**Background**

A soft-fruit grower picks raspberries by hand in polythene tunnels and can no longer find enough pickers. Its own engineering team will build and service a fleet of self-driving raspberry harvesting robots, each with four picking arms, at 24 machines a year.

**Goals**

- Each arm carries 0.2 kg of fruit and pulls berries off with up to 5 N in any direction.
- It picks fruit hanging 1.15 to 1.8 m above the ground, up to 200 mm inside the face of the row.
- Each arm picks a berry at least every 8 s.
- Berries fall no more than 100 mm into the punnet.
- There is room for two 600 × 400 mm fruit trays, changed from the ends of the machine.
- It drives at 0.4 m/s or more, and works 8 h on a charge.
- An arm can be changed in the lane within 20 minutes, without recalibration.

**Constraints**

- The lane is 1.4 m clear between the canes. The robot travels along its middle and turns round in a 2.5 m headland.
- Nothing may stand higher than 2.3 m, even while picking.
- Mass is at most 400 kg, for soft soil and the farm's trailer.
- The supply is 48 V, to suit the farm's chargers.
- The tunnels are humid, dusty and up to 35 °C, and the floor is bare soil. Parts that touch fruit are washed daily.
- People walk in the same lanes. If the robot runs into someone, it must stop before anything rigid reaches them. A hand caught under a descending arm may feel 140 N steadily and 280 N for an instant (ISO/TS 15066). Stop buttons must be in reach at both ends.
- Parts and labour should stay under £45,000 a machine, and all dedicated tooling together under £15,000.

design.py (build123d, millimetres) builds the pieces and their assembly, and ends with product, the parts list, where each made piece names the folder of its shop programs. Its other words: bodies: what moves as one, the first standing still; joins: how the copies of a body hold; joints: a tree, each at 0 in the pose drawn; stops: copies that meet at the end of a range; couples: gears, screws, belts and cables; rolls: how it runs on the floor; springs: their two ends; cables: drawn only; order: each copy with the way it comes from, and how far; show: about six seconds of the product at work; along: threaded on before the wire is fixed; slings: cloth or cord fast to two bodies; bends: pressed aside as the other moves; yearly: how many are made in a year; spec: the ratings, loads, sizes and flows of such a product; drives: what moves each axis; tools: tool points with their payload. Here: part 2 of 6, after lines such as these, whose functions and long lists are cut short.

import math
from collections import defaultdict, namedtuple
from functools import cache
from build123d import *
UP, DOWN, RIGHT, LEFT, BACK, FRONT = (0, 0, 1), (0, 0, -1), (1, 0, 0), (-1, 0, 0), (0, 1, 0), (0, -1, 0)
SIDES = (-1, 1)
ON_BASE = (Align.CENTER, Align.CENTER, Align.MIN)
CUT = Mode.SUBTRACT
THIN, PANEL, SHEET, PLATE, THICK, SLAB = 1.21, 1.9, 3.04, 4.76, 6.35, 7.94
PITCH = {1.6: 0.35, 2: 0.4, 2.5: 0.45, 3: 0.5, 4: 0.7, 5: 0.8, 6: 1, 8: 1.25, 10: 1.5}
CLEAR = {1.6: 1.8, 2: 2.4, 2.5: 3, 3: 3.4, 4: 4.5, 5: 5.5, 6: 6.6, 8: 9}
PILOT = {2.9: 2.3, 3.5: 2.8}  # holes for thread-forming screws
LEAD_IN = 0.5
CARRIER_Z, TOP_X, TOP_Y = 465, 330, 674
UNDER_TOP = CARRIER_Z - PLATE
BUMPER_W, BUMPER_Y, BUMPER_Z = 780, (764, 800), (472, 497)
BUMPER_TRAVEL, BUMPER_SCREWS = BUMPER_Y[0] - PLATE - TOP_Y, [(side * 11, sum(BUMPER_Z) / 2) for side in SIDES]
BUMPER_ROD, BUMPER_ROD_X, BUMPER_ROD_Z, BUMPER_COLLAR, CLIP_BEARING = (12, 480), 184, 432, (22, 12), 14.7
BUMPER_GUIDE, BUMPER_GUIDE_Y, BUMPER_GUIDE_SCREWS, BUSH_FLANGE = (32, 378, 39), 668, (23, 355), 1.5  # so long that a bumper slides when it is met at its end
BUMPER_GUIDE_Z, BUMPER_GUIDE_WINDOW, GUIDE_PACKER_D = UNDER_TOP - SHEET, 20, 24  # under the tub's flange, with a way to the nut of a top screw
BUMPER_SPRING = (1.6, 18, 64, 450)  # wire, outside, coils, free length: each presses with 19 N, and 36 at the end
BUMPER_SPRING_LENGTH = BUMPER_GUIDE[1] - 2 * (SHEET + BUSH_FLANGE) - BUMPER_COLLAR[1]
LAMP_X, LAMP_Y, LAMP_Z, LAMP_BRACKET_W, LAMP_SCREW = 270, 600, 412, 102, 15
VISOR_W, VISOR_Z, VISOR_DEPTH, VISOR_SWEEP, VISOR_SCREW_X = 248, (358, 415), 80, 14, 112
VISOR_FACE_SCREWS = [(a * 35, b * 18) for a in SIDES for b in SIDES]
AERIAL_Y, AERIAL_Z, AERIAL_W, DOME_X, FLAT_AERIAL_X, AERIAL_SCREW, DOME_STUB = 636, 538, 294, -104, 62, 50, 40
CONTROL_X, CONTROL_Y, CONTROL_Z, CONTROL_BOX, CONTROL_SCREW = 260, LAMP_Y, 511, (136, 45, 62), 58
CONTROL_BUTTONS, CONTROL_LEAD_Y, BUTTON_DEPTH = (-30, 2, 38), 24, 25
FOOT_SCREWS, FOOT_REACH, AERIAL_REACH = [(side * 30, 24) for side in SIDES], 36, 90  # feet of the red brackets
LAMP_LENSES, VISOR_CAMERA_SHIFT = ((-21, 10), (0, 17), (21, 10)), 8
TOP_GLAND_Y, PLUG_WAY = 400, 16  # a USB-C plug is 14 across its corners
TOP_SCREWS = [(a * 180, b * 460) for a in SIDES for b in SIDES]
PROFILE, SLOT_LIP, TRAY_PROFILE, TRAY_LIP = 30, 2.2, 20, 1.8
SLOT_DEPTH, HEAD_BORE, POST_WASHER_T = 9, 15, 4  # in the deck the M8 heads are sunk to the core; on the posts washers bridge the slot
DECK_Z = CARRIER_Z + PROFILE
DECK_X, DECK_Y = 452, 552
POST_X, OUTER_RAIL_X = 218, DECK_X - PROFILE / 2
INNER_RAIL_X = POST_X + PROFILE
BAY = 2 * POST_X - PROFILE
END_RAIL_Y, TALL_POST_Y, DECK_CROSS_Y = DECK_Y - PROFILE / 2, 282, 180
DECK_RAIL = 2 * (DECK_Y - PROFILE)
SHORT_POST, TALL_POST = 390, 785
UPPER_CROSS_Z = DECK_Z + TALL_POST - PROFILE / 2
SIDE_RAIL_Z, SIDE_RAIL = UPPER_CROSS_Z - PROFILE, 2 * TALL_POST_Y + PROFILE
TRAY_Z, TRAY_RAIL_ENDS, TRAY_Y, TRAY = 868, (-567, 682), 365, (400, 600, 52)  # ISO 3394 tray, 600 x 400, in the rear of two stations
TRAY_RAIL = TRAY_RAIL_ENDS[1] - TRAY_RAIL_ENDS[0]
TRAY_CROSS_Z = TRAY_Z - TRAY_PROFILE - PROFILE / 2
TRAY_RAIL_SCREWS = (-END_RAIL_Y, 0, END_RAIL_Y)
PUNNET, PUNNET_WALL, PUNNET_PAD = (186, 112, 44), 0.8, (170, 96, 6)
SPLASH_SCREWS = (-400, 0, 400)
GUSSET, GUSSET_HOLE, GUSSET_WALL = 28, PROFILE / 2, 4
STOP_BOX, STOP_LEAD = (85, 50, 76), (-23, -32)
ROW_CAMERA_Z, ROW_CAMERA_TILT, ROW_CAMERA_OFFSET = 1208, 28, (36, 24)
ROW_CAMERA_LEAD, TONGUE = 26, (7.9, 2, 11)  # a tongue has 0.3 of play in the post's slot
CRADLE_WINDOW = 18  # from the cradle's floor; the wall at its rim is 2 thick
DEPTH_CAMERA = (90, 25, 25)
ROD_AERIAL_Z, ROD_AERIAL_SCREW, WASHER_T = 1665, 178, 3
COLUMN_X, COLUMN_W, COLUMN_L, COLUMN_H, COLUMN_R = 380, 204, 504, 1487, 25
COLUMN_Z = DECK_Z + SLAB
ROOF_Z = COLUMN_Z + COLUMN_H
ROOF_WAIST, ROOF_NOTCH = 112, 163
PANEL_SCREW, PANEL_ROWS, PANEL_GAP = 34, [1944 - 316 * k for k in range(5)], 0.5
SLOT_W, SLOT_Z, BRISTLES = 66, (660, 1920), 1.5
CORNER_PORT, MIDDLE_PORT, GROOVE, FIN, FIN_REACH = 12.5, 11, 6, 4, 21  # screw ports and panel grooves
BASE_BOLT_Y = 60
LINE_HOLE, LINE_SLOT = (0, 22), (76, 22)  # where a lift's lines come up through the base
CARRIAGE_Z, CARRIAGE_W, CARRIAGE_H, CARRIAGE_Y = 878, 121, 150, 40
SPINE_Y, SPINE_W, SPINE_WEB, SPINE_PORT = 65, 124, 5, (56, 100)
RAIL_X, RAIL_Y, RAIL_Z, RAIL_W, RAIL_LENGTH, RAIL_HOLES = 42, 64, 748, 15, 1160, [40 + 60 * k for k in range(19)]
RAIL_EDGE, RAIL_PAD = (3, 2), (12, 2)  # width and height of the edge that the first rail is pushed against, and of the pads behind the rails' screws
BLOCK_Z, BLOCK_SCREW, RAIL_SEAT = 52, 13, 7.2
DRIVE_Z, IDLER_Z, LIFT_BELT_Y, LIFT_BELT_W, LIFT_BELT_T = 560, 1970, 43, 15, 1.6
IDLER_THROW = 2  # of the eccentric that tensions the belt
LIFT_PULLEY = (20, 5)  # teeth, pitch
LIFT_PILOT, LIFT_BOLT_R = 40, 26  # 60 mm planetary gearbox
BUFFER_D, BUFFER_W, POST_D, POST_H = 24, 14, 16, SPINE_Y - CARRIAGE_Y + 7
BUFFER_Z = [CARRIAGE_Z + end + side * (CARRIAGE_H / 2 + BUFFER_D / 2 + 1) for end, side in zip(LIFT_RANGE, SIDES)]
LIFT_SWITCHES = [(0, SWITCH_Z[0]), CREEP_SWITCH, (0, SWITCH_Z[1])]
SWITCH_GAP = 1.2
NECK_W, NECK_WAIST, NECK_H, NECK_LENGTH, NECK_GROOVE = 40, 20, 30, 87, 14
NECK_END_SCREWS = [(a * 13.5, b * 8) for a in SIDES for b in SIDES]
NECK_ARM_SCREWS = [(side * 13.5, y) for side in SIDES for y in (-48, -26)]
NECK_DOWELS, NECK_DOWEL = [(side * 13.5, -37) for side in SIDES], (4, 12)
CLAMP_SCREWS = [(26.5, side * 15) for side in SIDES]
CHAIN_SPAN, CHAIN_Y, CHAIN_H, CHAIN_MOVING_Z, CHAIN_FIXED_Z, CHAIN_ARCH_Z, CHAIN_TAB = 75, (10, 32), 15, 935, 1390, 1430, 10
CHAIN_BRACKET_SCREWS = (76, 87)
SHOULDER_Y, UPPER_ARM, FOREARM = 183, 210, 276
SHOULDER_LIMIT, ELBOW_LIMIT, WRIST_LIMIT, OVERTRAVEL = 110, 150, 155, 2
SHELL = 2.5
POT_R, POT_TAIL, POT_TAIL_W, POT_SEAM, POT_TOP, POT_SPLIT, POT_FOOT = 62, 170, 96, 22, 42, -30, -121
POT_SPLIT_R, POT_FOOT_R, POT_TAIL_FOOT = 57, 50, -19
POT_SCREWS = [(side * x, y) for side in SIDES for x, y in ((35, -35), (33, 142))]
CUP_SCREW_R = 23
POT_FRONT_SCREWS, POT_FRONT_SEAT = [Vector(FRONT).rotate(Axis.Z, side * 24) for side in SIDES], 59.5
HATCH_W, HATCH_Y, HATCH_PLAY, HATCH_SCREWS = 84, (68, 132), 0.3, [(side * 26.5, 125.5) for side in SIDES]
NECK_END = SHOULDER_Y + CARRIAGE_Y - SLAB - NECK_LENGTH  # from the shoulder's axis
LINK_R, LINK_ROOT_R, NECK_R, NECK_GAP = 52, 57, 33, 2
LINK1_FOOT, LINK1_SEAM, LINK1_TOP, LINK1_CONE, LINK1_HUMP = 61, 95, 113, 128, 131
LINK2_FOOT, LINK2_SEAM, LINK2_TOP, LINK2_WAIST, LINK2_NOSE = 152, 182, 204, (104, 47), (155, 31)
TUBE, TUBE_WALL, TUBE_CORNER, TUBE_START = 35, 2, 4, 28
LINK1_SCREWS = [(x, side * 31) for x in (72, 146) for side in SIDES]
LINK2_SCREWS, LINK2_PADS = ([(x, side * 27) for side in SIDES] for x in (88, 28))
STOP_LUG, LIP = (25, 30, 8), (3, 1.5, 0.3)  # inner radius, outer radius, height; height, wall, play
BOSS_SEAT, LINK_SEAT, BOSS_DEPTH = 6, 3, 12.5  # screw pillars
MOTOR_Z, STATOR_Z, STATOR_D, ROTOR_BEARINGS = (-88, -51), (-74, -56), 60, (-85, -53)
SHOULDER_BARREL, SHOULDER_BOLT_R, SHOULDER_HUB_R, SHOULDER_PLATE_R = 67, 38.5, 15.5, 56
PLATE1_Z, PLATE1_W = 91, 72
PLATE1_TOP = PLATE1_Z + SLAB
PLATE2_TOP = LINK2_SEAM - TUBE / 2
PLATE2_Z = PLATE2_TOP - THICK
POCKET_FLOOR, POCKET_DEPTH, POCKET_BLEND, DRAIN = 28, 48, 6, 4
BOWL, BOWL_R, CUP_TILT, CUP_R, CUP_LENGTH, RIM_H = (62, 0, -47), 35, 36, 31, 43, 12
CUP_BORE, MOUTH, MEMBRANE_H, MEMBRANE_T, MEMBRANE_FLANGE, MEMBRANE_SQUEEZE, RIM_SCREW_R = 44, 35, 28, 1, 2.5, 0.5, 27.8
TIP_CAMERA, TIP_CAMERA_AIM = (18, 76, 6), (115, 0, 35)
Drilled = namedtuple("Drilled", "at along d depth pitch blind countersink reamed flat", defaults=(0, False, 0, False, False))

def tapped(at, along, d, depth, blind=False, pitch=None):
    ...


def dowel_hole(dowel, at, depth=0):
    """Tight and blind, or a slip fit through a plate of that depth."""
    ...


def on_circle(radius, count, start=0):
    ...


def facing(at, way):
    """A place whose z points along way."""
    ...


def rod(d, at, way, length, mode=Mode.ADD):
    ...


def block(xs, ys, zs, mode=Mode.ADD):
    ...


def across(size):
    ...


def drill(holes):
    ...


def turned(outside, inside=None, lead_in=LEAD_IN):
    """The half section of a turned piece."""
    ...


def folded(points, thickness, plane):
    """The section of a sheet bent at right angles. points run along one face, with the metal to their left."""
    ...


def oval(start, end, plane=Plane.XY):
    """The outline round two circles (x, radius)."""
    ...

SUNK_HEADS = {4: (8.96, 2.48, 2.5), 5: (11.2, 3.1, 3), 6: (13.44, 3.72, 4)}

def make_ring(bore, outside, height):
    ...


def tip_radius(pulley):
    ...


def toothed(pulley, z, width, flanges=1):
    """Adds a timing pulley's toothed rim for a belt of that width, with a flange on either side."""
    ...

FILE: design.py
def bumper_threads():
    return [(side * BUMPER_ROD_X + x, z) for side in SIDES for x, z in BUMPER_SCREWS]


@cache
def make_bumper_bracket():
    """It ties the bumper to a rod, and ends its travel at the edge of the carrier's top. Its y is the height above the ground."""
    low, high = BUMPER_Z
    with BuildPart() as bracket:
        with BuildSketch():
            half = [(11, BUMPER_ROD_Z - 11), (20, low), (20, high)]
            Polygon(*half, *[(-x, z) for x, z in half[::-1]], align=None)
            fillet(vertices(), 5)
            with Locations(*BUMPER_SCREWS):
                Circle(CLEAR[5] / 2, mode=CUT)
            with Locations((0, BUMPER_ROD_Z)):
                Circle(CLEAR[6] / 2, mode=CUT)
        extrude(amount=PLATE)
    return bracket.part


BUMPER_ROD_HOLES = [tapped((0, 0, 0), UP, 6, 14, blind=True)]


@cache
def make_bumper_rod():
    with BuildPart() as bar:
        rod(BUMPER_ROD[0], (0, 0, 0), UP, BUMPER_ROD[1])
        chamfer(bar.edges().filter_by(GeomType.CIRCLE), LEAD_IN)
        drill(BUMPER_ROD_HOLES)
    return bar.part


@cache
def make_bumper_guide():
    """It hangs upside down under the tub's flange and, on a packer, under the carrier's top, with a clip bearing in either leg"""
    width, length, height = BUMPER_GUIDE
    with BuildPart() as guide:
        extrude(folded([(0, height), (0, 0), (length, 0), (length, height)], SHEET, Plane.YZ), amount=width / 2, both=True)
        fillet(guide.edges().filter_by(Axis.Y).group_by(Axis.Z)[-1], 5)
        rod(CLIP_BEARING, (0, 0, BUMPER_GUIDE_Z - BUMPER_ROD_Z), BACK, length, CUT)
        rod(BUMPER_GUIDE_WINDOW, (0, BUMPER_GUIDE_Y + TOP_SCREWS[0][1], 0), UP, SHEET, CUT)
        for y in BUMPER_GUIDE_SCREWS:
            rod(CLEAR[5], (0, y, 0), UP, SHEET, CUT)
    return guide.part


@cache
def make_guide_packer():
    """It is cut from the same sheet as the tub's flange, and levels a bumper guide's outer end"""
    return make_ring(CLEAR[5], GUIDE_PACKER_D, SHEET)


@cache
def make_set_collar():
    outside, width = BUMPER_COLLAR
    with BuildPart() as collar:
        add(make_ring(BUMPER_ROD[0] + 0.04, outside, width))
        rod(6, (0, 0, width / 2), RIGHT, outside, CUT)
    return collar.part


@cache
def make_bumper_spring():
    wire, outside, *_ = BUMPER_SPRING
    return make_ring(outside - 2 * wire, outside, BUMPER_SPRING_LENGTH)


def red_bracket(width, height, top=0, shift=0):
    """Adds an angle on its foot: the web stands at y = 0 and the foot points along y."""
    extrude(folded([(top, height)] * bool(top) + [(0, height), (0, 0), (FOOT_REACH, 0)], SHEET, Plane.YZ), amount=width / 2, both=True)
    for x, y in FOOT_SCREWS:
        rod(CLEAR[5], (x + shift, y, 0), UP, SHEET, CUT)


@cache
def make_lamp_bracket():
    with BuildPart() as bracket:
        red_bracket(LAMP_BRACKET_W, UNDER_TOP - LAMP_Z + 29)
        fillet(bracket.edges().filter_by(Axis.Y).group_by(Axis.Z)[-1], 5)
        for x, d in ((-LAMP_SCREW, CLEAR[4]), (0, 8), (LAMP_SCREW, CLEAR[4])):
            rod(d, (x, 0, UNDER_TOP - LAMP_Z), BACK, SHEET, CUT)
    return bracket.part


@cache
def make_lamp():
    """It shines along -y."""
    with BuildPart() as lamp:
        with BuildSketch(Plane.XZ):
            SlotOverall(70, 36)
        extrude(amount=22)
        fillet(lamp.edges().group_by(Axis.Y)[0], 4)
        for x, d in LAMP_LENSES:
            rod(d, (x, -22, 0), BACK, 3, CUT)
        block(across(44), (-22, -19), across(2), CUT)
        for side in SIDES:
            rod(4, (side * LAMP_SCREW, 0, 0), FRONT, 10, CUT)
    return lamp.part


@cache
def make_lamp_lens():
    with BuildPart() as lens:
        for x, d in LAMP_LENSES:
            rod(d, (x, -19, 0), FRONT, 4)
        block(across(44), (-20, -19), across(2))
    return lens.part


AERIAL_HOLES = [(DOME_X, AERIAL_REACH / 2), *[(FLAT_AERIAL_X + side * AERIAL_SCREW, AERIAL_REACH / 2) for side in SIDES]]

AERIAL_LEADS = (DOME_X + 18, FLAT_AERIAL_X + 15)


@cache
def make_aerial_bracket():
    height = AERIAL_Z - CARRIER_Z
    with BuildPart() as bracket:
        red_bracket(LAMP_BRACKET_W, height, AERIAL_REACH)
        with BuildSketch(Plane.XY.offset(height - SHEET)):
            with Locations((0, AERIAL_REACH / 2 + 5)):
                RectangleRounded(AERIAL_W, AERIAL_REACH - 10, 10)
        extrude(amount=SHEET)
        for x, y in AERIAL_HOLES:
            rod(CLEAR[5], (x, y + 5, height), DOWN, SHEET, CUT)
        for x in AERIAL_LEADS:
            rod(PLUG_WAY, (x, AERIAL_REACH / 2 + 5, height), DOWN, SHEET, CUT)
        for x in (-7, 9):
            rod(4.5, (x, 0, height - 20), BACK, SHEET, CUT)
    return bracket.part


@cache
def make_dome_aerial():
    with BuildPart() as dome:
        with BuildSketch(Plane.XZ):
            with BuildLine():
                Polyline((0, 44), (0, 0), (31, 0), (32.5, 9))
                Spline((32.5, 9), (22, 27), (8, 41), (0, 44), tangents=((-0.2, 1), (-1, 0)))
            make_face()
        revolve(axis=Axis.Z)
        rod(5, (0, 0, 0), UP, 12, CUT)
    return dome.part


@cache
def make_flat_aerial():
    with BuildPart() as aerial:
        with BuildSketch():
            RectangleRounded(156, 76, 22)
        extrude(amount=36, taper=18)
        fillet(aerial.edges().group_by(Axis.Z)[-1], 6)
        for side in SIDES:
            rod(5, (side * AERIAL_SCREW, 0, 0), UP, 12, CUT)
    return aerial.part


@cache
def make_control_bracket():
    with BuildPart() as bracket:
        red_bracket(CONTROL_BOX[0], CONTROL_Z - CARRIER_Z + CONTROL_BOX[2] / 2 + 3, shift=LAMP_X - CONTROL_X)  # it shares the screws of the lamp under it
        fillet(bracket.edges().filter_by(Axis.Y).group_by(Axis.Z)[-1], 5)
        for side in SIDES:
            rod(CLEAR[4], (side * CONTROL_SCREW, 0, CONTROL_Z - CARRIER_Z), BACK, SHEET, CUT)
    return bracket.part


def button_box(size, buttons):
    """Adds a yellow box with its back on y = 0, and 22 mm holes for the buttons in its lid."""
    width, depth, height = size
    with BuildSketch(Plane.XZ) as outline:
        RectangleRounded(width, height, 7)
    extrude(outline.sketch, amount=depth)
    fillet(edges().group_by(Axis.Y)[0], 2)
    for x in buttons:
        rod(22, (x, -depth, 0), BACK, 6, CUT)
    block(across(width - 32), (6 - depth, -4), across(height - 20), CUT)
    for a in SIDES:
        for b in SIDES:
            rod(7, (a * (width / 2 - 8), -depth, b * (height / 2 - 8)), BACK, 6, CUT)


@cache
def make_control_box():
    with BuildPart() as box:
        button_box(CONTROL_BOX, CONTROL_BUTTONS)
        for side in SIDES:
            rod(4, (side * CONTROL_SCREW, 0, 0), FRONT, 10, CUT)
        rod(15, (-CONTROL_BOX[0] / 2, -CONTROL_LEAD_Y, 0), LEFT, 16)
        rod(5.4, (0, -CONTROL_LEAD_Y, 0), LEFT, CONTROL_BOX[0], CUT)
    return box.part


@cache
def make_push_button():
    with BuildPart() as button:
        revolve(turned([(22, -BUTTON_DEPTH, 0), (28, 0, 6), (20, 6, 8)], lead_in=1), Axis.Z)
    return button.part


@cache
def make_stop_button():
    with BuildPart() as button:
        rod(39, (0, 0, 16), UP, 14)
        fillet(button.edges().sort_by(Axis.Z)[-1], 9)
        revolve(turned([(22, -BUTTON_DEPTH, 0), (28, 0, 17)]), Axis.Z)
    return button.part


def visor_face(side):
    """The middle of one of the visor's two faces, which are turned toward each other; y points into the visor."""
    return Pos(side * VISOR_W / 4, -VISOR_DEPTH + VISOR_W / 4 * math.tan(math.radians(VISOR_SWEEP)), 0) * Rot(0, 0, -side * VISOR_SWEEP)


@cache
def make_visor():
    """It holds two stereo cameras. Its origin is the middle of its back."""
    height, w = VISOR_Z[1] - VISOR_Z[0], VISOR_W / 2
    crook = -VISOR_DEPTH + w * math.tan(math.radians(VISOR_SWEEP))
    with BuildPart() as visor:
        with BuildSketch(Plane.XY.offset(-height / 2)):
            Polygon((-w, 0), (-w, -VISOR_DEPTH), (0, crook), (w, -VISOR_DEPTH), (w, 0), align=None)
            fillet(vertices().group_by(Axis.Y)[0], 6)
        extrude(amount=height)
        offset(amount=-3, openings=visor.faces().sort_by(Axis.Y)[-1])
        with BuildSketch(Plane.XY.offset(-height / 2 - 3)):
            Polygon((-w - 11, 0), (-w - 11, -VISOR_DEPTH - 10), (0, crook - 7), (w + 11, -VISOR_DEPTH - 10), (w + 11, 0), align=None)
        extrude(amount=3)
        for side in SIDES:
            block((side * (VISOR_SCREW_X - 6), side * (w - 1)), (-6, 0), across(height - 2))
            rod(CLEAR[5], (side * VISOR_SCREW_X, 0, 0), FRONT, 6, CUT)
            rod(10, (side * VISOR_SCREW_X, -6, 0), FRONT, VISOR_DEPTH, CUT)
            with Locations(visor_face(side) * Pos(-side * VISOR_CAMERA_SHIFT, 0, 0)):
                with GridLocations(46, 0, 2, 1):
                    Box(30, 8, 15, mode=CUT)
                with Locations((0, 5.5, 0)), Locations(*[(0, 0, edge * (DEPTH_CAMERA[2] / 2 + 5.1)) for edge in SIDES]):  # the camera lies between these ribs
                    Box(82, 7, 10)
                with Locations(*[(x, 0, z) for x, z in VISOR_FACE_SCREWS]):
                    Cylinder(PILOT[2.9] / 2, 18, rotation=(90, 0, 0), mode=CUT)
                Cylinder(CLEAR[3] / 2, 8, rotation=(90, 0, 0), mode=CUT)
    return visor.part


@cache
def make_depth_camera():
    """It looks along -y, and has an M3 thread in its face and in its back."""
    length, depth, height = DEPTH_CAMERA
    with BuildPart() as camera:
        with BuildSketch(Plane.XZ):
            SlotOverall(length, height)
        extrude(amount=-depth)
        for x in (-30, -16, 16, 30):
            rod(9, (x, 0, 0), BACK, 1.5, CUT)
        rod(3, (0, 0, 0), BACK, 8, CUT)
        rod(3, (0, depth, 0), FRONT, 8, CUT)
    return camera.part


# ---------------------------------------------------------------- Frame

def slotted_section(cells=1):
    """30 mm profile with 8 mm slots, one or two cells wide."""
    face = PROFILE / 2
    half = [(face + 1, 4.1), (face - SLOT_LIP, 4.1), (face - SLOT_LIP, 8.25), (9.8, 8.25), (face - SLOT_DEPTH, 4.45)]
    centres = [(k * PROFILE, 0) for k in range(cells)]
    with BuildSketch() as section:
        with Locations(((cells - 1) * face, 0)):
            RectangleRounded(cells * PROFILE, PROFILE, 2)
        slots = [Pos(c) * Rot(0, 0, turn) for c in centres for turn in (90, 270)] + [Rot(0, 0, 180), Pos(centres[-1])]
        with Locations(*slots):
            Polygon(*half, *[(x, -y) for x, y in half[::-1]], align=None, mode=CUT)
        with Locations(*centres):
            Circle((8 - PITCH[8]) / 2, mode=CUT)
        if cells > 1:
            with Locations((face, 0)):
                Polygon((9, -3), (9, 3), (4.5, 7.5), (4.5, 12.8), (-4.5, 12.8), (-4.5, 7.5), (-9, 3), (-9, -3), (-4.5, -7.5), (-4.5, -12.8), (4.5, -12.8), (4.5, -7.5), align=None, mode=CUT)
    return section.sketch


def tray_rail_section():
    """20 mm profile with 6 mm slots."""
    under = TRAY_PROFILE / 2 - TRAY_LIP
    half = [(11, 3), (under, 3), (under, 5.5), (6.6, 5.5), (3.9, 2.8)]
    with BuildSketch() as section:
        RectangleRounded(TRAY_PROFILE, TRAY_PROFILE, 1.5)
        with PolarLocations(0, 4):
            Polygon(*half, *[(x, -y) for x, y in half[::-1]], align=None, mode=CUT)
        Circle((5 - PITCH[5]) / 2, mode=CUT)
    return section.sketch


def core_threads(length, ends=(0, 1), x=0):
    return [tapped((x, 0, end * length), DOWN if end else UP, 8, 24) for end in ends]


def cross_holes(zs, d, way=BACK, width=PROFILE, start=PROFILE / 2):
    return [Drilled((-way[0] * start, -way[1] * start, z), way, d, width) for z in zs]


def sunk_holes(zs, way, width=PROFILE, start=PROFILE / 2):
    holes = cross_holes(zs, CLEAR[8], way, width, start)
    return holes + [hole._replace(d=HEAD_BORE, depth=SLOT_DEPTH, flat=True) for hole in holes]


Member = namedtuple("Member", "section length holes")
MEMBERS = {  # each lies along its own z
    "End rail": Member(slotted_section, 2 * DECK_X, sunk_holes([DECK_X + s * x for s in SIDES for x in (INNER_RAIL_X, OUTER_RAIL_X)], FRONT) + sunk_holes([DECK_X + s * POST_X for s in SIDES], RIGHT)),
    "Outer rail": Member(slotted_section, DECK_RAIL, core_threads(DECK_RAIL)),
    "Inner rail": Member(lambda: slotted_section(2), DECK_RAIL, core_threads(DECK_RAIL, x=PROFILE) + sunk_holes([DECK_RAIL / 2 + k * TALL_POST_Y for k in (-1, 0, 1)], FRONT)
                         + sunk_holes([DECK_RAIL / 2 + s * DECK_CROSS_Y for s in SIDES], LEFT, 2 * PROFILE, 1.5 * PROFILE)),
    "Cross rail": Member(slotted_section, BAY, core_threads(BAY)),
    "Short post": Member(slotted_section, SHORT_POST, core_threads(SHORT_POST, [0])),
    "Tall post": Member(slotted_section, TALL_POST, core_threads(TALL_POST, [0]) + cross_holes([UPPER_CROSS_Z - DECK_Z], CLEAR[8], RIGHT)),
    "Centre post": Member(slotted_section, ROOF_Z - DECK_Z, core_threads(ROOF_Z - DECK_Z) + cross_holes([TRAY_CROSS_Z - DECK_Z], CLEAR[8], RIGHT)),
    "Side rail": Member(slotted_section, SIDE_RAIL, cross_holes([SIDE_RAIL / 2 + k * TALL_POST_Y for k in (-1, 0, 1)], CLEAR[6], RIGHT)),
    "Tray rail": Member(tray_rail_section, TRAY_RAIL, [tapped((0, 0, 0), UP, 5, 9), tapped((0, 0, TRAY_RAIL), DOWN, 5, 9)] + cross_holes([y - TRAY_RAIL_ENDS[0] for y in TRAY_RAIL_SCREWS], CLEAR[6], RIGHT, TRAY_PROFILE, TRAY_PROFILE / 2)),
}


@cache
def make_member(name):
    section, length, holes = MEMBERS[name]
    with BuildPart() as member:
        extrude(section(), amount=length)
        drill(holes)
    return member.part


@cache
def make_splash_plate():
    """It closes the deck over the tyres, beside the carrier's top, and the lifts' lines lie on it"""
    with BuildPart() as plate:
        with BuildSketch():
            with Locations((TOP_X + 2, 0)):
                RectangleRounded(DECK_X - TOP_X - 2, 2 * DECK_Y, 4, align=(Align.MIN, Align.CENTER))
            with Locations(*[(OUTER_RAIL_X, y) for y in SPLASH_SCREWS]):
                Circle(CLEAR[6] / 2, mode=CUT)
        extrude(amount=PANEL)
    return plate.part


@cache
def make_gusset():
    """It stands in the corner between x and z."""
    with BuildPart() as gusset:
        with BuildSketch(Plane.XZ):
            Polygon((0, 0), (GUSSET, 0), (GUSSET, GUSSET_WALL), (GUSSET_WALL, GUSSET), (0, GUSSET), align=None)
        extrude(amount=14, both=True)
        block((GUSSET_WALL, GUSSET), across(22), (GUSSET_WALL, GUSSET), CUT)
        rod(CLEAR[6], (GUSSET_HOLE, 0, 0), UP, GUSSET_WALL, CUT)
        rod(CLEAR[6], (0, 0, GUSSET_HOLE), RIGHT, GUSSET_WALL, CUT)
    return gusset.part


@cache
def make_end_cap():
    with BuildPart() as cap:
        with BuildSketch():
            RectangleRounded(PROFILE, PROFILE, 2)
        extrude(amount=3)
        rod(6.8, (0, 0, 0), DOWN, 10)
    return cap.part


@cache
def make_stop_box():
    with BuildPart() as box:
        button_box(STOP_BOX, [0])
        rod(CLEAR[6], (0, 0, 0), FRONT, 4, CUT)
        rod(15, (*STOP_LEAD, -STOP_BOX[2] / 2), DOWN, 14)
        rod(5.4, (*STOP_LEAD, 0), DOWN, STOP_BOX[2], CUT)
    return box.part


@cache
def make_tray_sensor():
    """It sits on the end of a tray rail, which lies at y = 0."""
    with BuildPart() as sensor:
        block(across(46), (-18, 0), (-6, 20))
        fillet(sensor.edges().filter_by(Axis.Y), 2)
        for side in SIDES:
            rod(CLEAR[5], (side * 13, 0, 0), FRONT, 18, CUT)
            rod(9.5, (side * 13, -4, 0), FRONT, 14, CUT)
    return sensor.part


@cache
def make_camera_mount():
    """A cradle that turns its camera toward the row: it looks along -x. Its back lies on the post at y = 0."""
    x, y = ROW_CAMERA_OFFSET
    length, depth, height = DEPTH_CAMERA
    with BuildPart() as mount:
        with BuildSketch(Plane.XZ):
            Polygon((14, -16), (14, 16), (depth - x + 3, length / 2 - 8), (-x + 6, length / 2 + 3), (-x - 4, length / 2 + 3), (-x - 4, -length / 2 - 3), (-x + 6, -length / 2 - 3), (depth - x + 3, 8 - length / 2), align=None)
            fillet(vertices(), 3)
        extrude(amount=y + height / 2 + 3)
        with BuildSketch(Plane.YZ.offset(depth - x)), Locations((-y, 0)):
            SlotOverall(length + 0.8, height + 0.8, rotation=90)
        extrude(amount=-depth - 4, mode=CUT)
        with BuildSketch(), Locations((depth - x, -y)):
            SlotOverall(2 * CRADLE_WINDOW, height)
            split(bisect_by=Plane.YZ.offset(depth - x), keep=Keep.BOTTOM)
        extrude(amount=length, both=True, mode=CUT)
        rod(CLEAR[6], (0, 0, 0), FRONT, 4, CUT)
        rod(11.5, (0, -4, 0), FRONT, 50, CUT)
        rod(CLEAR[3], (depth - x, -y, 0), RIGHT, 3, CUT)
        rod(7, (depth - x + 3, -y, 0), RIGHT, 30, CUT)
        with BuildSketch(Plane.YZ.offset(depth - x)), Locations((-y, -ROW_CAMERA_LEAD)):  # the USB-C plug, 12.3 x 6.5, goes in here
            RectangleRounded(PLUG_WAY, PLUG_WAY, 3)
        extrude(amount=30, mode=CUT)
        with Locations(Rot(0, -ROW_CAMERA_TILT, 0)), Locations(*[(0, TONGUE[1] / 2, side * (TONGUE[2] / 2 + 4.5)) for side in SIDES]):
            Box(*TONGUE)  # they lie in the post's slot, and fix the tilt
    return mount.part


@cache
def make_mirrored_camera_mount():
    with BuildPart() as mount:
        add(mirror(make_camera_mount(), Plane.XY, mode=Mode.PRIVATE))
    return mount.part


@cache
def make_rod_aerial():
    """Its bracket lies on the post at x = 0."""
    with BuildPart() as aerial:
        rod(17, (-38, 0, -160), UP, 400)
        fillet(aerial.edges().sort_by(Axis.Z)[-1], 5)
        rod(25, (-38, 0, -10), UP, 34)
        block((-30, 0), across(20), (-10, 24))
        block((-4, 0), across(24), (-190, -10))
        rod(CLEAR[6], (0, 0, -ROD_AERIAL_SCREW), LEFT, 4, CUT)
    return aerial.part


@cache
def make_tray():
    width, length, height = TRAY
    with BuildPart() as tray:
        with BuildSketch():
            RectangleRounded(width, length, 10)
        extrude(amount=height)
        offset(amount=-3, openings=tray.faces().sort_by(Axis.Z)[-1])
        with Locations((0, 0, 19)):
            with GridLocations(190, 0, 2, 1), GridLocations(14, 0, 4, 1):
                Box(9, length, 30, mode=CUT)
            with GridLocations(0, 140, 1, 4), GridLocations(0, 14, 1, 4):
                Box(width, 9, 30, mode=CUT)
        with Locations((0, 0, 33)):
            Box(64, length, 20, mode=CUT)
    return tray.part


@cache
def make_punnet():
    with BuildPart() as punnet:
        for wall, mode in ((0, Mode.ADD), (PUNNET_WALL, CUT)):
            for z, inset in ((wall, wall + 6), (PUNNET[2], wall)):
                with BuildSketch(Plane.XY.offset(z)):
                    RectangleRounded(PUNNET[0] - 2 * inset, PUNNET[1] - 2 * inset, 16 - inset)
            loft(ruled=True, mode=mode)
    return punnet.part


@cache
def make_punnet_pad():
    """It cushions the first berries' fall"""
    with BuildPart() as pad:
        with BuildSketch():
            RectangleRounded(*PUNNET_PAD[:2], 10)
        extrude(amount=PUNNET_PAD[2])
    return pad.part


# ---------------------------------------------------------------- Columns

def corner_post_section():
    """A quarter round with a fin behind each panel and a screw port. The column's corner is its origin."""
    with BuildSketch() as section:
        with Locations((COLUMN_R, COLUMN_R)):
            Circle(COLUMN_R)
            Circle(COLUMN_R - 2.5, mode=CUT)
        Rectangle(COLUMN_R, COLUMN_R, align=Align.MIN, mode=Mode.INTERSECT)
        with Locations((COLUMN_R - 5, PANEL)):
            Rectangle(FIN_REACH, FIN, align=Align.MIN)
        with Locations((PANEL, COLUMN_R - 5)):
            Rectangle(FIN, FIN_REACH, align=Align.MIN)
        with Locations((CORNER_PORT, CORNER_PORT)):
            Circle(6)
        fillet([v for v in section.vertices() if abs((Vector(v) - (COLUMN_R, COLUMN_R)).length - COLUMN_R + 2.5) < 0.01], 1)
        with Locations((CORNER_PORT, CORNER_PORT)):
            Circle((6 - PITCH[6]) / 2, mode=CUT)
    return section.sketch


def middle_post_section():
    """It takes the edges of two side panels. Its origin lies in their outer face, and x points into the column."""
    with BuildSketch() as section:
        with Locations((1.2, 0)):
            RectangleRounded(7.4, PROFILE, 1)
        with Locations((MIDDLE_PORT / 2, 0)):
            Rectangle(MIDDLE_PORT, 3)
        with Locations((MIDDLE_PORT, 0)):
            Circle(5.5)
            Circle((6 - PITCH[6]) / 2, mode=CUT)
        with Locations(*[(PANEL / 2, side * PROFILE / 2) for side in SIDES]):
            Rectangle(PANEL + 0.6, 2 * GROOVE, mode=CUT)
    return section.sketch

def spine_section():
    """A channel with a screw port on either flange and a land for each rail. The first rail is pushed against an edge;
    the second is set by running the carriage along as its screws are tightened"""
    x, y = SPINE_PORT
    with BuildSketch() as section:
        with Locations((0, SPINE_Y)):
            Rectangle(SPINE_W, y - SPINE_Y, align=(Align.CENTER, Align.MIN))
        with Locations((0, SPINE_Y + SPINE_WEB)):
            Rectangle(SPINE_W - 8, y, align=(Align.CENTER, Align.MIN), mode=CUT)
        with Locations(*[(side * RAIL_X, SPINE_Y) for side in SIDES]):
            Rectangle(RAIL_W + 2, SPINE_Y - RAIL_Y, align=(Align.CENTER, Align.MAX))
        with Locations((RAIL_W / 2 - RAIL_X, SPINE_Y)):
            Rectangle(RAIL_EDGE[0], SPINE_Y - RAIL_Y + RAIL_EDGE[1], align=(Align.MIN, Align.MAX))
        with Locations(*[(side * RAIL_X, SPINE_Y + SPINE_WEB) for side in SIDES]):
            Rectangle(*RAIL_PAD, align=(Align.CENTER, Align.MIN))
        with Locations(*[(side * x, y) for side in SIDES]):
            Circle(6.5)
            Circle((6 - PITCH[6]) / 2, mode=CUT)
    return section.sketch


def port_threads(x, y):
    return [tapped((x, y, 0), UP, 6, 18), tapped((x, y, COLUMN_H), DOWN, 6, 18)]


def on_web(x, z):
    return x, SPINE_Y, z - COLUMN_Z


MEMBERS["Corner post"] = Member(corner_post_section, COLUMN_H, port_threads(CORNER_PORT, CORNER_PORT)
                                + [tapped((PANEL_SCREW, PANEL, z - COLUMN_Z), BACK, 4, FIN) for z in PANEL_ROWS]
                                + [tapped((PANEL, PANEL_SCREW, z - COLUMN_Z), RIGHT, 4, FIN) for z in PANEL_ROWS])
MEMBERS["Middle post"] = Member(middle_post_section, COLUMN_H, port_threads(MIDDLE_PORT, 0))
MEMBERS["Spine"] = Member(spine_section, COLUMN_H, [hole for side in SIDES for hole in port_threads(side * SPINE_PORT[0], SPINE_PORT[1])]
                          + [tapped((side * RAIL_X, RAIL_Y, RAIL_Z + z - COLUMN_Z), BACK, 4, SPINE_Y + SPINE_WEB + RAIL_PAD[1] - RAIL_Y) for side in SIDES for z in RAIL_HOLES]
                          + [Drilled(on_web(0, DRIVE_Z), BACK, LIFT_PILOT, SPINE_WEB), Drilled(on_web(IDLER_THROW, IDLER_Z), BACK, CLEAR[8], SPINE_WEB)]
                          + [Drilled(on_web(x, DRIVE_Z + z), BACK, CLEAR[5], SPINE_WEB) for x, z in on_circle(LIFT_BOLT_R, 4, 45)]
                          + [Drilled(on_web(0, z), BACK, CLEAR[8], SPINE_WEB) for z in BUFFER_Z]
                          + [tapped(on_web(x, z), BACK, 8, SPINE_WEB, pitch=1) for x, z in LIFT_SWITCHES]
                          + [tapped((SPINE_W / 2, y, CHAIN_FIXED_Z - CHAIN_TAB - COLUMN_Z), LEFT, 4, 4) for y in CHAIN_BRACKET_SCREWS])

# Screw ports of one column, about its middle
COLUMN_PORTS = [(a * (COLUMN_W / 2 - CORNER_PORT), b * (COLUMN_L / 2 - CORNER_PORT)) for a in SIDES for b in SIDES]
COLUMN_PORTS += [(a * (COLUMN_W / 2 - MIDDLE_PORT), 0) for a in SIDES]
COLUMN_PORTS += [(a * SPINE_PORT[0], b * (COLUMN_L / 2 - SPINE_PORT[1])) for a in SIDES for b in SIDES]
BASE_BOLTS = [(x - COLUMN_X, side * BASE_BOLT_Y) for x in (INNER_RAIL_X, OUTER_RAIL_X) for side in SIDES]
BASE_HOLES = [Drilled((x, y, 0), UP, CLEAR[6], SLAB, countersink=SUNK_HEADS[6][0]) for x, y in COLUMN_PORTS]


@cache
def make_column_base():
    """Its origin lies under the column's middle; the tongue at -x reaches the inner deck rail."""
    with BuildPart() as base:
        with BuildSketch():
            RectangleRounded(COLUMN_W, COLUMN_L, COLUMN_R)
            with Locations((INNER_RAIL_X - COLUMN_X + 27, 0)):
                RectangleRounded(80, 2 * BASE_BOLT_Y + 30, 8)
            with Locations(*BASE_BOLTS):
                Circle(CLEAR[6] / 2, mode=CUT)
            with Locations(*[(end * LINE_HOLE[0], end * (LINE_HOLE[1] - COLUMN_L / 2)) for end in SIDES]):
                SlotOverall(*LINE_SLOT, mode=CUT)
        extrude(amount=SLAB)
        drill(BASE_HOLES)
    return base.part


@cache
def make_roof():
    inner = COLUMN_X - COLUMN_W / 2
    with BuildPart() as roof:
        with BuildSketch():
            with Locations(*[(side * COLUMN_X, 0) for side in SIDES]):
                RectangleRounded(COLUMN_W, COLUMN_L, COLUMN_R)
            reach = ROOF_WAIST + inner - ROOF_NOTCH + COLUMN_R / 2
            quarter = [(ROOF_NOTCH, ROOF_WAIST), (inner + COLUMN_R / 2, reach)]
            half = quarter + [(x, -y) for x, y in quarter[::-1]]
            Polygon(*half, *[(-x, -y) for x, y in half], align=None)
            with Locations(*[(side * COLUMN_X + x, y) for side in SIDES for x, y in COLUMN_PORTS]):
                Circle(CLEAR[6] / 2, mode=CUT)
            with Locations(*[(side * POST_X, 0) for side in SIDES]):
                Circle(CLEAR[8] / 2, mode=CUT)
        extrude(amount=PLATE)
    return roof.part


def panel_blank(x0, x1, screw_xs):
    """A panel's outline; its y is the height above the ground."""
    with BuildSketch() as blank:
        with Locations((x0, COLUMN_Z + PANEL_GAP)):
            Rectangle(x1 - x0, COLUMN_H - 2 * PANEL_GAP, align=Align.MIN)
        with Locations(*[(x, z) for x in screw_xs for z in PANEL_ROWS]):
            Circle(CLEAR[4] / 2, mode=CUT)
    return blank.sketch


@cache
def make_end_panel():
    edge = COLUMN_W / 2 - COLUMN_R - PANEL_GAP
    with BuildPart() as panel:
        with BuildSketch():
            add(panel_blank(-edge, edge, [side * (COLUMN_W / 2 - PANEL_SCREW) for side in SIDES]))
            with Locations((0, sum(SLOT_Z) / 2)):
                RectangleRounded(SLOT_W, SLOT_Z[1] - SLOT_Z[0], 2, mode=CUT)
        extrude(amount=PANEL)
    return panel.part


@cache
def make_side_panel():
    """Its x counts from the column's end."""
    with BuildPart() as panel:
        extrude(panel_blank(COLUMN_R + PANEL_GAP, COLUMN_L / 2 - PROFILE / 2 + GROOVE - 1, [PANEL_SCREW]), amount=PANEL)
    return panel.part


@cache
def make_slot_brush():
    """One of the two rows of bristles that meet in the slot's middle, and part round the neck."""
    low, high = SLOT_Z
    with BuildPart() as brush:
        block((0.3, SLOT_W / 2 + 16), (PANEL, PANEL + BRISTLES), (low - 10, high + 10))
        with BuildSketch(Plane.XZ), Locations((0, CARRIAGE_Z)):
            w, h = NECK_WAIST / 2 + 0.3, NECK_H / 2 + 0.3
            Polygon((0, -h - 14), (w, -h), (w, h), (0, h + 14), align=None)
        extrude(amount=-10, mode=CUT)
    return brush.part


# ---------------------------------------------------------------- Lift

@cache
def make_guide_rail():
    """15 mm profile rail; it lies on y = 0 and rises along z."""
    with BuildPart() as rail:
        with BuildSketch():
            half = [(7.5, 0), (7.5, -5), (6, -6.5), (6, -8), (7.5, -9.5), (7.5, -12.5)]
            Polygon(*half, *[(-x, y) for x, y in half[::-1]], align=None)
        extrude(amount=RAIL_LENGTH, dir=UP)
        for z in RAIL_HOLES:
            rod(CLEAR[4], (0, 0, z), FRONT, 12.5, CUT)
            rod(7.5, (0, -RAIL_SEAT, z), FRONT, 6, CUT)
    return rail.part


@cache
def make_guide_block():
    height = RAIL_Y - CARRIAGE_Y
    with BuildPart() as guide:
        with BuildSketch():
            half = [(17, -height), (17, -4.5), (7.55, -4.5), (7.55, -5), (6.05, -6.5), (6.05, -8), (7.55, -9.5), (7.55, -12.55)]
            Polygon(*half, *[(-x, y) for x, y in half[::-1]], align=None)
        extrude(amount=20, both=True)
        for side in SIDES:
            rod(4, (side * BLOCK_SCREW, -height, 0), BACK, 6, CUT)
    return guide.part


BLOCK_SCREWS = [(a * RAIL_X + c * BLOCK_SCREW, b * BLOCK_Z) for a in SIDES for b in SIDES for c in SIDES]
CARRIAGE_HOLES = [Drilled((x, z, 0), UP, CLEAR[5], SLAB, countersink=SUNK_HEADS[5][0]) for x, z in NECK_END_SCREWS]
CARRIAGE_HOLES += [tapped((0, CHAIN_MOVING_Z - CHAIN_TAB - CARRIAGE_Z, SLAB), DOWN, 4, SLAB)]


@cache
def make_carriage():
    """Its own z points out of the column."""
    with BuildPart() as carriage:
        with BuildSketch():
            RectangleRounded(CARRIAGE_W, CARRIAGE_H, 5)
            with Locations(*BLOCK_SCREWS):
                Circle(CLEAR[4] / 2, mode=CUT)
            with Locations(*CLAMP_SCREWS):
                Circle(CLEAR[4] / 2, mode=CUT)
        extrude(amount=SLAB)
        drill(CARRIAGE_HOLES)
    return carriage.part


NECK_ROOT = CARRIAGE_Y - SLAB
NECK_END_HOLES = [tapped((x, 0, z), FRONT, 5, 14, blind=True) for x, z in NECK_END_SCREWS]
NECK_HOLES = [Drilled((x, y - NECK_ROOT, NECK_H / 2), DOWN, CLEAR[5], NECK_H) for x, y in NECK_ARM_SCREWS]
NECK_DOWEL_HOLES = [dowel_hole(NECK_DOWEL, (x, y - NECK_ROOT, NECK_H / 2)) for x, y in NECK_DOWELS]


def neck_outline():
    """It is drawn in where the bristles close round it."""
    with BuildSketch() as outline:
        Rectangle(NECK_W, NECK_LENGTH, align=(Align.CENTER, Align.MAX))
        with Locations(*[(side * (NECK_WAIST + NECK_W) / 2, -NECK_ROOT - 1) for side in SIDES]):
            RectangleRounded(NECK_W, 24, 7, mode=CUT)
    return outline.sketch


@cache
def make_neck():
    """It reaches from the carriage through the brush, with the arm's lines in its groove."""
    with BuildPart() as neck:
        extrude(Pos(0, 0, -NECK_H / 2) * neck_outline(), amount=NECK_H)
        block(across(NECK_GROOVE), (-NECK_LENGTH, 0), (NECK_H / 2 - NECK_GROOVE, NECK_H / 2), CUT)
        drill(NECK_END_HOLES + NECK_HOLES + NECK_DOWEL_HOLES)
    return neck.part


@cache
def make_belt_clamp():
    """The belt is pushed into its toothed slot. Its origin lies on the carriage's back."""
    strand, pitch = tip_radius(LIFT_PULLEY), LIFT_PULLEY[1]
    depth = LIFT_BELT_Y + LIFT_BELT_W - CARRIAGE_Y
    with BuildPart() as clamp:
        block((7, 33), (0, depth), across(50))
        block((strand, strand + LIFT_BELT_T), (LIFT_BELT_Y - CARRIAGE_Y, depth), across(50), CUT)
        for k in range(-4, 5):
            rod(3.2, (strand - 0.6, depth, k * pitch), FRONT, LIFT_BELT_W, CUT)
        for x, z in CLAMP_SCREWS:
            rod(PILOT[3.5], (x, 0, z), BACK, 14, CUT)
    return clamp.part


@cache
def make_lift_motor():
    """Gearbox, servo, brake and encoder. Its shaft points along z from the flange."""
    with BuildPart() as motor:
        with BuildSketch():
            RectangleRounded(60, 60, 7)
        extrude(amount=-12)
        rod(58, (0, 0, -12), DOWN, 50)
        with BuildSketch(Plane.XY.offset(-62)):
            RectangleRounded(60, 60, 9)
        extrude(amount=-92)
        rod(54, (0, 0, -154), DOWN, 20)
        block(across(24), (30, 42), (-150, -100))  # sockets
        rod(LIFT_PILOT - 0.04, (0, 0, 0), UP, 3)
        rod(14.1, (0, 0, 3), DOWN, 33, CUT)
        for x, y in on_circle(LIFT_BOLT_R, 4, 45):
            rod(5, (x, y, 0), DOWN, 10, CUT)
    return motor.part


@cache
def make_lift_shaft():
    with BuildPart() as shaft:
        rod(14, (0, 0, -29), UP, 57)
        block(across(5), (0, 9), (10, 27))  # key
    return shaft.part


@cache
def make_lift_pulley():
    """Its belt runs from z = 0 up."""
    with BuildPart() as pulley:
        toothed(LIFT_PULLEY, 0, LIFT_BELT_W)
        Hole(7.01)
        block(across(5.02), (0, 9.3), (-2, LIFT_BELT_W + 2), CUT)
        rod(4, (0, 9, LIFT_BELT_W / 2), BACK, 10, CUT)
    return pulley.part


@cache
def make_idler_wheel():
    with BuildPart() as wheel:
        toothed(LIFT_PULLEY, 0, LIFT_BELT_W)
        Hole(9.05)
    return wheel.part


@cache
def make_idler_hub():
    """It is turned on its bolt to tension the belt."""
    foot = LIFT_BELT_Y + LIFT_BELT_W - SPINE_Y
    with BuildPart() as hub:
        revolve(turned([(24, foot, -1.7), (18, -1.7, LIFT_BELT_W + 1.7), (24, LIFT_BELT_W + 1.7, LIFT_BELT_W + 3)], lead_in=0), Axis.Z)
        with Locations((IDLER_THROW, 0)):
            Hole(4.2)
    return hub.part


STOP_POST = ([(BUFFER_D, 0, 4), (POST_D, 4, POST_H)], None)
STOP_POST_HOLES = [tapped((0, 0, 0), UP, 8, 14, blind=True)]


@cache
def make_stop_post():
    """It carries a rubber sleeve in the carriage's way."""
    with BuildPart() as post:
        revolve(turned(*STOP_POST), Axis.Z)
        drill(STOP_POST_HOLES)
    return post.part


@cache
def make_limit_switch():
    with BuildPart() as switch:
        rod(8, (0, 0, SPINE_Y - CARRIAGE_Y - SWITCH_GAP), DOWN, 45)
    return switch.part


def chain_band(inner, outer):
    """The drag chain seen from the front, between two distances from its centre line."""
    moving, arch = CHAIN_MOVING_Z, CHAIN_ARCH_Z
    with BuildSketch(Plane.XZ) as band:
        with BuildLine():
            for k in (inner, outer):
                Line((k, moving), (k, arch))
                ThreePointArc((k, arch), (CHAIN_SPAN / 2, arch + CHAIN_SPAN / 2 - k), (CHAIN_SPAN - k, arch))
                Line((CHAIN_SPAN - k, arch), (CHAIN_SPAN - k, CHAIN_FIXED_Z))
            Line((inner, moving), (outer, moving))
            Line((CHAIN_SPAN - inner, CHAIN_FIXED_Z), (CHAIN_SPAN - outer, CHAIN_FIXED_Z))
        make_face()
    return band.sketch


@cache
def make_drag_chain():
    """Its links are drawn as one band"""
    front, back = CHAIN_Y[0], NECK_ROOT
    with BuildPart() as chain:
        extrude(chain_band(*across(CHAIN_H)).moved(Pos(0, front, 0)), amount=back - front, dir=BACK)
        extrude(chain_band(*across(CHAIN_H - 3)).moved(Pos(0, front + 2, 0)), amount=back - front - 4, dir=BACK, mode=CUT)
        for z in range(CHAIN_MOVING_Z + 10, CHAIN_ARCH_Z - 10, 20):  # gaps between the links
            block(across(CHAIN_H), (front + 2, back - 2), (z, z + 10), CUT)
        for x, z in ((0, CHAIN_MOVING_Z), (CHAIN_SPAN, CHAIN_FIXED_Z)):
            block((x - CHAIN_H / 2, x + CHAIN_H / 2), (back - 2, back), (z - 2 * CHAIN_TAB, z))
            rod(CLEAR[4], (x, back, z - CHAIN_TAB), FRONT, 2, CUT)
    return chain.part


@cache
def make_chain_bracket():
    x = SPINE_W / 2
    with BuildPart() as bracket:
        extrude(folded([(x, 92), (x, NECK_ROOT), (x + 21, NECK_ROOT)], PANEL, Plane.XY), amount=CHAIN_TAB, both=True)
        for y in CHAIN_BRACKET_SCREWS:
            rod(CLEAR[4], (x, y, 0), RIGHT, PANEL, CUT)
        rod(CLEAR[4], (CHAIN_SPAN, NECK_ROOT, 0), BACK, PANEL, CUT)
    return bracket.part


# ---------------------------------------------------------------- Arm shells

def bevelled(plan, seam, end, band, inset, blend):
    """A body that runs straight from its seam for the band's width, then slopes in by inset to a flat end."""
    way = 1 if end > seam else -1
    with BuildPart() as body:
        add(plan.moved(Pos(0, 0, seam)).faces())
        extrude(amount=band, dir=(0, 0, way))
        slope = abs(end - seam) - band
        extrude(body.faces().sort_by(Axis.Z)[-(way > 0)], amount=slope, taper=math.degrees(math.atan2(inset, slope)))
        if blend:
            fillet([e for e in body.edges().filter_by(Plane.XY) if abs(e.center().Z - seam) > 1], blend)
    return body.part


def stop_lug(z, limit, angle, x=0, reach=0):
    """One of two sectors in a joint's neck, which meet just beyond either end of its range"""
    (inner, outer, height), arc = STOP_LUG, 180 - limit - OVERTRAVEL
    with BuildSketch(Plane(Pos(x, 0, 0) * Rot(0, 0, angle - arc / 2) * Plane.XZ.location)) as lug:
        with Locations((inner, z)):
            Rectangle(outer - inner + reach, height, align=Align.MIN)
    revolve(lug.sketch, Axis((x, 0, 0), UP), arc)


def seam_lip(plan, seam):
    """It rises inside the lid, which it locates, and sheds water"""
    height, wall, play = LIP
    for z, inset in ((seam - height, SHELL - 0.5), (seam, SHELL + play)):
        with BuildSketch(Plane.XY.offset(z)) as ring:
            add(plan(inset))
            add(plan(SHELL + play + wall), mode=CUT)
        extrude(ring.sketch, amount=height)


def lid_bosses(places, foot, body, d=8):
    """Pillars from a plate up into a lid, for thread-forming screws"""
    with BuildPart() as pillars:
        for x, y in places:
            rod(d, (x, y, foot), UP, 40)
        add(body, mode=Mode.INTERSECT)
        for x, y in places:
            rod(PILOT[3.5], (x, y, foot), UP, BOSS_DEPTH, CUT)
    return pillars.part


def pot_plan(inset):
    tail = POT_TAIL_W / 2 - inset
    with BuildSketch() as plan:
        add(oval((0, POT_R - inset), (POT_TAIL, tail)), rotation=90)
        split(bisect_by=Plane.XZ.offset(inset - POT_TAIL), keep=Keep.TOP)
        fillet(plan.vertices().group_by(Axis.Y)[-1], 22 - inset)
    return plan.sketch


def pot_body(inset):
    """The upper pot: round at its foot, with a tail whose underside rises toward the column."""
    with BuildPart() as body:
        extrude(pot_plan(inset).moved(Pos(0, 0, POT_SEAM)), amount=POT_SEAM - POT_SPLIT, dir=DOWN,
                taper=math.degrees(math.atan2(POT_R - POT_SPLIT_R, POT_SEAM - POT_SPLIT)))
        with BuildSketch(Plane.YZ):
            Polygon((POT_SPLIT_R + 5, POT_SPLIT + inset), (POT_SPLIT_R + 5, POT_SPLIT - 1), (POT_TAIL + 1, POT_SPLIT - 1), (POT_TAIL + 1, POT_TAIL_FOOT + inset), align=None)
        extrude(amount=POT_R + 1, both=True, mode=CUT)
    return body.part


@cache
def make_pot():
    with BuildPart() as pot:
        add(pot_body(0))
        add(pot_body(SHELL), mode=CUT)
        with BuildSketch(Plane.XY.offset(POT_SPLIT)):
            add(pot_plan(POT_R - POT_SPLIT_R + 1))
            split(bisect_by=Plane.XZ.offset(-POT_SPLIT_R - 5), keep=Keep.TOP)
        extrude(amount=SHELL)
        rod(2 * (POT_SPLIT_R - SHELL), (0, 0, POT_SPLIT), UP, SHELL, CUT)
        with BuildPart(mode=Mode.PRIVATE) as bosses:
            for x, y in POT_SCREWS:
                rod(11, (x, y, -BOSS_SEAT if y < 0 else POT_SPLIT), UP, BOSS_SEAT if y < 0 else -POT_SPLIT)
            with Locations((0, 0, -BOSS_SEAT)), PolarLocations(POT_SPLIT_R - 1, 2, -135, 180):
                Box(10, 6, BOSS_SEAT, align=ON_BASE)
            add(pot_body(SHELL / 2), mode=Mode.INTERSECT)
        add(bosses.part)
        seam_lip(pot_plan, POT_SEAM)
        for x, y in POT_SCREWS:
            rod(3.9, (x, y, 0), DOWN, BOSS_SEAT, CUT)
            rod(8, (x, y, -BOSS_SEAT), DOWN, 20, CUT)
        block(across(NECK_W + 1), (NECK_END - 1, POT_TAIL + 1), (POT_SPLIT, 0.5), CUT)
        block(across(HATCH_W), HATCH_Y, (POT_SPLIT, 0), CUT)
        for way in POT_FRONT_SCREWS:
            seat = way * POT_FRONT_SEAT + (0, 0, SLAB / 2)
            rod(8, seat, -way, POT_FRONT_SEAT - SHOULDER_PLATE_R - 0.1)
            rod(CLEAR[3], seat, -way, 5, CUT)
            rod(6.5, seat, way, 3, CUT)
    return pot.part


@cache
def make_pot_hatch():
    """It closes the opening under the arm's plug, and its two pillars keep the plug in"""
    with BuildPart() as hatch:
        add(pot_body(0))
        add(pot_body(SHELL), mode=CUT)
        for x, y in HATCH_SCREWS:
            rod(10, (x, y, POT_SPLIT), UP, -POT_SPLIT)
        add(pot_body(0), mode=Mode.INTERSECT)
        block(across(HATCH_W - 2 * HATCH_PLAY), (HATCH_Y[0] + HATCH_PLAY, HATCH_Y[1] - HATCH_PLAY), (POT_SPLIT, 0), Mode.INTERSECT)
        block(across(NECK_W + 1), (NECK_END - 1, POT_TAIL), (POT_SPLIT, 0), CUT)
        for x, y in HATCH_SCREWS:
            rod(CLEAR[3], (x, y, 0), DOWN, BOSS_SEAT, CUT)
            rod(6.5, (x, y, -BOSS_SEAT), DOWN, 20, CUT)
    return hatch.part


@cache
def make_pot_cup():
    height = POT_SPLIT - POT_FOOT
    with BuildPart() as cup:
        with Locations((0, 0, POT_FOOT)):
            Cone(POT_FOOT_R, POT_SPLIT_R - 0.5, height, align=ON_BASE)
        fillet(cup.edges().sort_by(Axis.Z)[0], 8)
        offset(amount=-SHELL, openings=cup.faces().sort_by(Axis.Z)[-1])
        with BuildSketch(Plane.XZ):  # lip into the upper pot
            lip = POT_SPLIT_R - SHELL - 0.4
            Polygon((lip, POT_SPLIT - 4), (lip, POT_SPLIT + 2), (lip - 0.5, POT_SPLIT + 2.5), (lip - 1.8, POT_SPLIT + 2.5), (lip - 1.8, POT_SPLIT - 2), align=None)
        revolve(axis=Axis.Z)
        for x, y in on_circle(CUP_SCREW_R, 3, -90):  # pillars up to the motor
            rod(11, (x, y, POT_FOOT + 1), UP, MOTOR_Z[0] - POT_FOOT - 1)
            rod(7, (x, y, POT_FOOT), UP, MOTOR_Z[0] - POT_FOOT - 4, CUT)
            rod(CLEAR[3], (x, y, MOTOR_Z[0]), DOWN, 4, CUT)
    return cup.part


@cache
def make_pot_lid():
    with BuildPart() as lid:
        add(bevelled(pot_plan(0), POT_SEAM, POT_TOP, 7, 13, 4))
        add(bevelled(pot_plan(SHELL), POT_SEAM, POT_TOP - SHELL, 6, 11.5, 2), mode=CUT)
        add(lid_bosses(POT_SCREWS, SLAB, bevelled(pot_plan(SHELL / 2), 0, POT_TOP - SHELL / 2, POT_SEAM + 6.5, 12, 3), 10))
        rod(41.5, (0, 0, POT_TOP), DOWN, SHELL, CUT)
        stop_lug(POT_TOP, SHOULDER_LIMIT, 90)
    return lid.part


def link1_plan(inset):
    return oval((0, LINK_ROOT_R - inset), (UPPER_ARM, LINK_R - inset))


def link1_hull(inset):
    return bevelled(link1_plan(inset), LINK1_SEAM, LINK1_FOOT + inset, 12 - inset / 2, 15 - inset / 2, 6 - inset)


def hollow_link(hull, foot, plate_z, neck_z, screws, limit):
    """Adds the grey half of a link: its hull, the neck over its joint, and the pillars that carry it on its plate."""
    add(hull(0))
    rod(2 * NECK_R, (0, 0, neck_z), UP, foot - neck_z)
    add(hull(SHELL), mode=CUT)
    rod(2 * (NECK_R - SHELL), (0, 0, neck_z), UP, foot + SHELL - neck_z, CUT)
    stop_lug(neck_z, limit, 0, reach=1)
    for x, y in screws:
        rod(11, (x, y, foot + 1), UP, plate_z - foot - 1)
        rod(3.9, (x, y, plate_z), DOWN, plate_z - foot, CUT)
        rod(7.5, (x, y, plate_z - LINK_SEAT), DOWN, plate_z - LINK_SEAT - foot, CUT)


@cache
def make_upper_arm_body():
    with BuildPart() as body:
        hollow_link(link1_hull, LINK1_FOOT, PLATE1_Z, POT_TOP + NECK_GAP, LINK1_SCREWS, SHOULDER_LIMIT)
        seam_lip(link1_plan, LINK1_SEAM)
    return body.part


def link1_crown(inset):
    """The green lid: low in the middle, it sweeps up to a hump over the elbow motor and to the elbow's neck."""
    low, ends = LINK1_TOP - inset, 2 * LINK_ROOT_R
    with BuildPart() as crown:
        add(bevelled(link1_plan(inset), LINK1_SEAM, LINK1_HUMP + 4, 7 - inset / 3, 22 + inset / 5, 0))
        with BuildSketch(Plane.XZ):
            with BuildLine():
                Polyline((-ends, LINK1_HUMP - inset), (-ends, LINK1_SEAM), (UPPER_ARM + ends, LINK1_SEAM), (UPPER_ARM + ends, LINK1_CONE - inset))
                FilletPolyline((-ends, LINK1_HUMP - inset), (68, LINK1_HUMP - inset), (100, low), (UPPER_ARM - 70, low),
                               (UPPER_ARM - 39, LINK1_CONE - inset), (UPPER_ARM + ends, LINK1_CONE - inset), radius=20)
            make_face()
        extrude(amount=ends, both=True, mode=Mode.INTERSECT)
        top = crown.faces().filter_by(lambda f: f.normal_at().Z > 0.8)
        if not inset:
            fillet([e for e in top.edges() if sum(e in f.edges() for f in top) == 1], 4)
    return crown.part


@cache
def make_upper_arm_lid():
    with BuildPart() as lid:
        add(link1_crown(0))
        add(link1_crown(SHELL), mode=CUT)
        add(lid_bosses(LINK1_SCREWS, PLATE1_TOP, link1_crown(SHELL / 2)))
        rod(33.5, (UPPER_ARM, 0, LINK1_CONE), DOWN, 2 * SHELL, CUT)
        stop_lug(LINK1_CONE, ELBOW_LIMIT, 180, UPPER_ARM)
    return lid.part


def link2_plan(inset):
    """Round at the elbow, drawn in toward the forearm; it runs on past the nose, where the link is cut square."""
    (waist_x, waist), (nose_x, nose) = LINK2_WAIST, LINK2_NOSE
    r, lean = LINK_R - inset, math.asin((LINK_R - waist) / waist_x)
    start = (r * math.sin(lean), r * math.cos(lean))
    side = [start, (waist_x, (r - waist_x * math.sin(lean)) / math.cos(lean)), (nose_x + 24, nose - inset - 24 * (waist - nose) / (nose_x - waist_x))]
    with BuildSketch() as plan:
        with BuildLine():
            ThreePointArc(start, (-r, 0), (start[0], -start[1]))
            Polyline(*side, *[(x, -y) for x, y in side[::-1]])
        make_face()
        fillet(plan.vertices().filter_by_position(Axis.X, waist_x - 1, waist_x + 1), 90 - inset)
        fillet(plan.vertices().group_by(Axis.X)[-1], 22 - inset)
    return plan.sketch


def close_nose(skin):
    """Cuts a half of the second link square, and walls it round the forearm."""
    nose_x = LINK2_NOSE[0]
    with BuildPart() as wall:
        add(skin)
        block((nose_x - SHELL, nose_x), across(2 * LINK_R), (LINK2_FOOT, LINK2_TOP), Mode.INTERSECT)
    split(bisect_by=Plane.YZ.offset(nose_x - SHELL), keep=Keep.BOTTOM)
    add(wall.part)
    block((nose_x - 3 * SHELL, nose_x), across(TUBE + 0.6), (PLATE2_TOP - 0.3, PLATE2_TOP + TUBE + 0.3), CUT)


def link2_hull(inset):
    """Its underside rises toward the nose."""
    with BuildPart() as hull:
        add(bevelled(link2_plan(inset), LINK2_SEAM, LINK2_FOOT + inset, 11 - inset / 2, 13 - inset / 2, 6 - inset))
        split(bisect_by=Plane((LINK2_WAIST[0], 0, LINK2_FOOT + inset), z_dir=(-0.17, 0, 1)), keep=Keep.TOP)
    return hull.part


@cache
def make_forearm_body():
    with BuildPart() as body:
        hollow_link(link2_hull, LINK2_FOOT, PLATE2_Z, LINK1_CONE + NECK_GAP, LINK2_SCREWS, ELBOW_LIMIT)
        seam_lip(link2_plan, LINK2_SEAM)
        close_nose(link2_hull(0))
        for x, y in LINK2_PADS:
            rod(8, (x, y, LINK2_FOOT + 1), UP, PLATE2_Z - LINK2_FOOT - 1)
    return body.part


@cache
def make_forearm_lid():
    skin = bevelled(link2_plan(0), LINK2_SEAM, LINK2_TOP, 9, 11, 4)
    with BuildPart() as lid:
        add(skin)
        add(bevelled(link2_plan(SHELL), LINK2_SEAM, LINK2_TOP - SHELL, 8, 9.5, 2), mode=CUT)
        close_nose(skin)
        for x, y in LINK2_SCREWS + LINK2_PADS:
            rod(8, (x, y, PLATE2_TOP), UP, LINK2_TOP - 1 - PLATE2_TOP)
        for x, y in LINK2_SCREWS:
            rod(PILOT[3.5], (x, y, PLATE2_TOP), UP, BOSS_DEPTH, CUT)
    return lid.part


CUP_FRAME = Pos(BOWL) * Rot(0, CUP_TILT, 0)
AIR_PORT = (CUP_FRAME * Pos(-CUP_BORE / 2, 0, CUP_LENGTH - MEMBRANE_H / 2 - 3)).position
POCKET_SUMP = (CUP_FRAME * Pos(POCKET_FLOOR / 2 - POCKET_BLEND, 0, CUP_LENGTH - MEMBRANE_H - POCKET_DEPTH + POCKET_BLEND + 1)).position
HEAD_ROOM = (24, 0, 2)  # where the lines part inside the head
WING_ROOT, WING_WAY = (20, 18, 9), 6  # a camera's lead rises to the middle of its wing here; diameter of its way
POWDER_WAY, AIR_RIB = 8, 12


def tip_camera_place(side):
    back = Vector(TIP_CAMERA[0], side * TIP_CAMERA[1], TIP_CAMERA[2])
    return facing(back, Vector(TIP_CAMERA_AIM) - back)
